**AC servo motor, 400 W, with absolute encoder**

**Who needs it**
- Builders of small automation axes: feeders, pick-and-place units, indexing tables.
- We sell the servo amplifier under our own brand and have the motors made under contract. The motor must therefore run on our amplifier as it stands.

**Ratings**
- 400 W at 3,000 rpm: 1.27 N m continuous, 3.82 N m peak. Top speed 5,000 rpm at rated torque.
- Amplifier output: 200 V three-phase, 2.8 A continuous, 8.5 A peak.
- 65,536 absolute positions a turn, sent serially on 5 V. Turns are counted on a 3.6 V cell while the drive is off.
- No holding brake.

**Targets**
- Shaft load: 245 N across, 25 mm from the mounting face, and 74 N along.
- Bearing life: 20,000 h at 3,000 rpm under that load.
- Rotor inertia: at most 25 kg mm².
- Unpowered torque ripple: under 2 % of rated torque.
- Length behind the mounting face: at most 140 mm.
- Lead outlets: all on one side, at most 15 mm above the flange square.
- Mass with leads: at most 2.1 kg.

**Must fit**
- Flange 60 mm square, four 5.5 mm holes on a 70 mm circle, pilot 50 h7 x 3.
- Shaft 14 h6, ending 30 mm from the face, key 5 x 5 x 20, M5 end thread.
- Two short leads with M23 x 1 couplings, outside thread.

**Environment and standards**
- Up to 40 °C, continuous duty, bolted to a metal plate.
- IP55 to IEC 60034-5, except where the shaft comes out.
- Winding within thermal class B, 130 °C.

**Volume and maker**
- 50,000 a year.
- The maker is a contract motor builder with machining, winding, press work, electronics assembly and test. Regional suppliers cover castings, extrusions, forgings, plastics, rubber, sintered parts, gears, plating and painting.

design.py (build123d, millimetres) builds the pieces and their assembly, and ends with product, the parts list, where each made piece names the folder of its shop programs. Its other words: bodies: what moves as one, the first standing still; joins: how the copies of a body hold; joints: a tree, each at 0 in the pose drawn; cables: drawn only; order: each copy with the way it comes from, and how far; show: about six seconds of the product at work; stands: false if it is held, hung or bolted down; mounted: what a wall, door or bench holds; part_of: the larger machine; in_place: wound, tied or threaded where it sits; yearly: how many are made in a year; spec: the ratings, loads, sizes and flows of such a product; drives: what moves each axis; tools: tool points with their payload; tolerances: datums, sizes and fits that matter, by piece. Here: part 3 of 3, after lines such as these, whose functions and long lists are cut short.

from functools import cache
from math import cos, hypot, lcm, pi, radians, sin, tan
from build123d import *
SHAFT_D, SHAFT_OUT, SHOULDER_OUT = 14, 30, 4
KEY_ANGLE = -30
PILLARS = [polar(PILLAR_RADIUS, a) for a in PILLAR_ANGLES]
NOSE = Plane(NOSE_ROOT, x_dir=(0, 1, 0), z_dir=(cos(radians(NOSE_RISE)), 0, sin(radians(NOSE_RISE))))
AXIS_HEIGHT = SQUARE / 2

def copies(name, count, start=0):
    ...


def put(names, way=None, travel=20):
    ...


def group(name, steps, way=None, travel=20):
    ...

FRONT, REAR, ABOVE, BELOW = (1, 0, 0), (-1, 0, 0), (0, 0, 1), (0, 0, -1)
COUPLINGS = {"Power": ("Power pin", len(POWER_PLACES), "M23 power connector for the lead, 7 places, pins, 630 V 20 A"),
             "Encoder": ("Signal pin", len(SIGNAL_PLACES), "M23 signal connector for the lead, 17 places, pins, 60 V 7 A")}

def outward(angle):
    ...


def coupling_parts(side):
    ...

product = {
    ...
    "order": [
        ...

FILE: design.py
        *group("power outlet", [put("Power outlet-1"), put(copies("Outlet sleeve", 2), BELOW), put("Power sleeve-1", NOSE.z_dir, 12), put("Power ferrule-1", BELOW)], ABOVE),
        put(copies("Power outlet screw", 2), ABOVE),
        put("Encoder base-1", REAR), put(copies("Base screw", 2), REAR),
        *group("lamp", [put("Lamp board-1"), put("Lamp link-1", REAR), put("Encoder lamp-1", REAR)], REAR), put(copies("Lamp screw", 2), REAR),
        # With the hub clamped on a master stub, the disc's tracks are centred under a microscope to 0.005, and the bond is then cured
        *group("disc", [put("Encoder hub-1"), put("Code disc-1", REAR), put("Count magnet-1", REAR)], REAR),
        *group("reader", [put("Encoder board-1"), put("Encoder socket-1", REAR),
                          *[put(f"{part}-1", FRONT) for part in ("Link socket", "Photodiode array", "Grating")]], REAR),
        put(copies("Board screw", len(PILLARS)), REAR),
        # The gap is set through the board's hole, and the hub is locked through the base's window. The shaft is then driven against a master encoder,
        # and the controller stores the angle to the poles and what is left of the once-a-turn error
        put("Hub screw-1", outward(KEY_ANGLE), 25),
        # The encoder lead comes finished and tested, with outlet, ferrule and seal on it; its plug goes in through the cover before that is closed
        put("Cover gasket-1", REAR, 35), put("Encoder plug-1", ABOVE, 10),
        *group("cover", [put("Encoder cover-1"), put(copies("Cover sleeve", 4), FRONT, 30)], REAR, 40), put(copies("Cover screw", 4), REAR, 45),
        *group("encoder outlet", [put("Encoder outlet-1"), put("Encoder ferrule-1", BELOW), put("Encoder seal-1", BELOW)], ABOVE),
        put(copies("Encoder outlet screw", 2), ABOVE),
        put("Key-1", outward(KEY_ANGLE), 10), put("Label-1", ABOVE),
        *[put(coupling_parts(side), ABOVE, 40) for side in COUPLINGS],  # each comes crimped on its finished lead
    ],
    "show": [{"move": {"shaft": 180}, "seconds": 1}, {"move": {"shaft": 270}, "seconds": 0.7}, {"move": {"shaft": 1350}, "seconds": 2.5, "steady": True},
             {"move": {"shaft": 0}, "seconds": 2}],
    "spec": {
        "grams": 1820,
        "volts": 200, "watts": 400,
        "mates": [["Flange-1", "PCD 70"], ["Shaft-1", "M5"]],
        "loads": [{"on": "Shaft-1", "newtons": 245, "way": [0, 0, -1], "at": [SHAFT_OUT - 5, 0, AXIS_HEIGHT]},
                  {"on": "Shaft-1", "newtons": 74, "way": list(REAR), "at": [SHAFT_OUT, 0, AXIS_HEIGHT]},
                  {"joint": "shaft", "newton_metres": 3.82}],
    },
    "part_of": "servo axis, whose amplifier feeds and protects it",
    "stands": False,
    "mounted": ["Flange-1"],
}
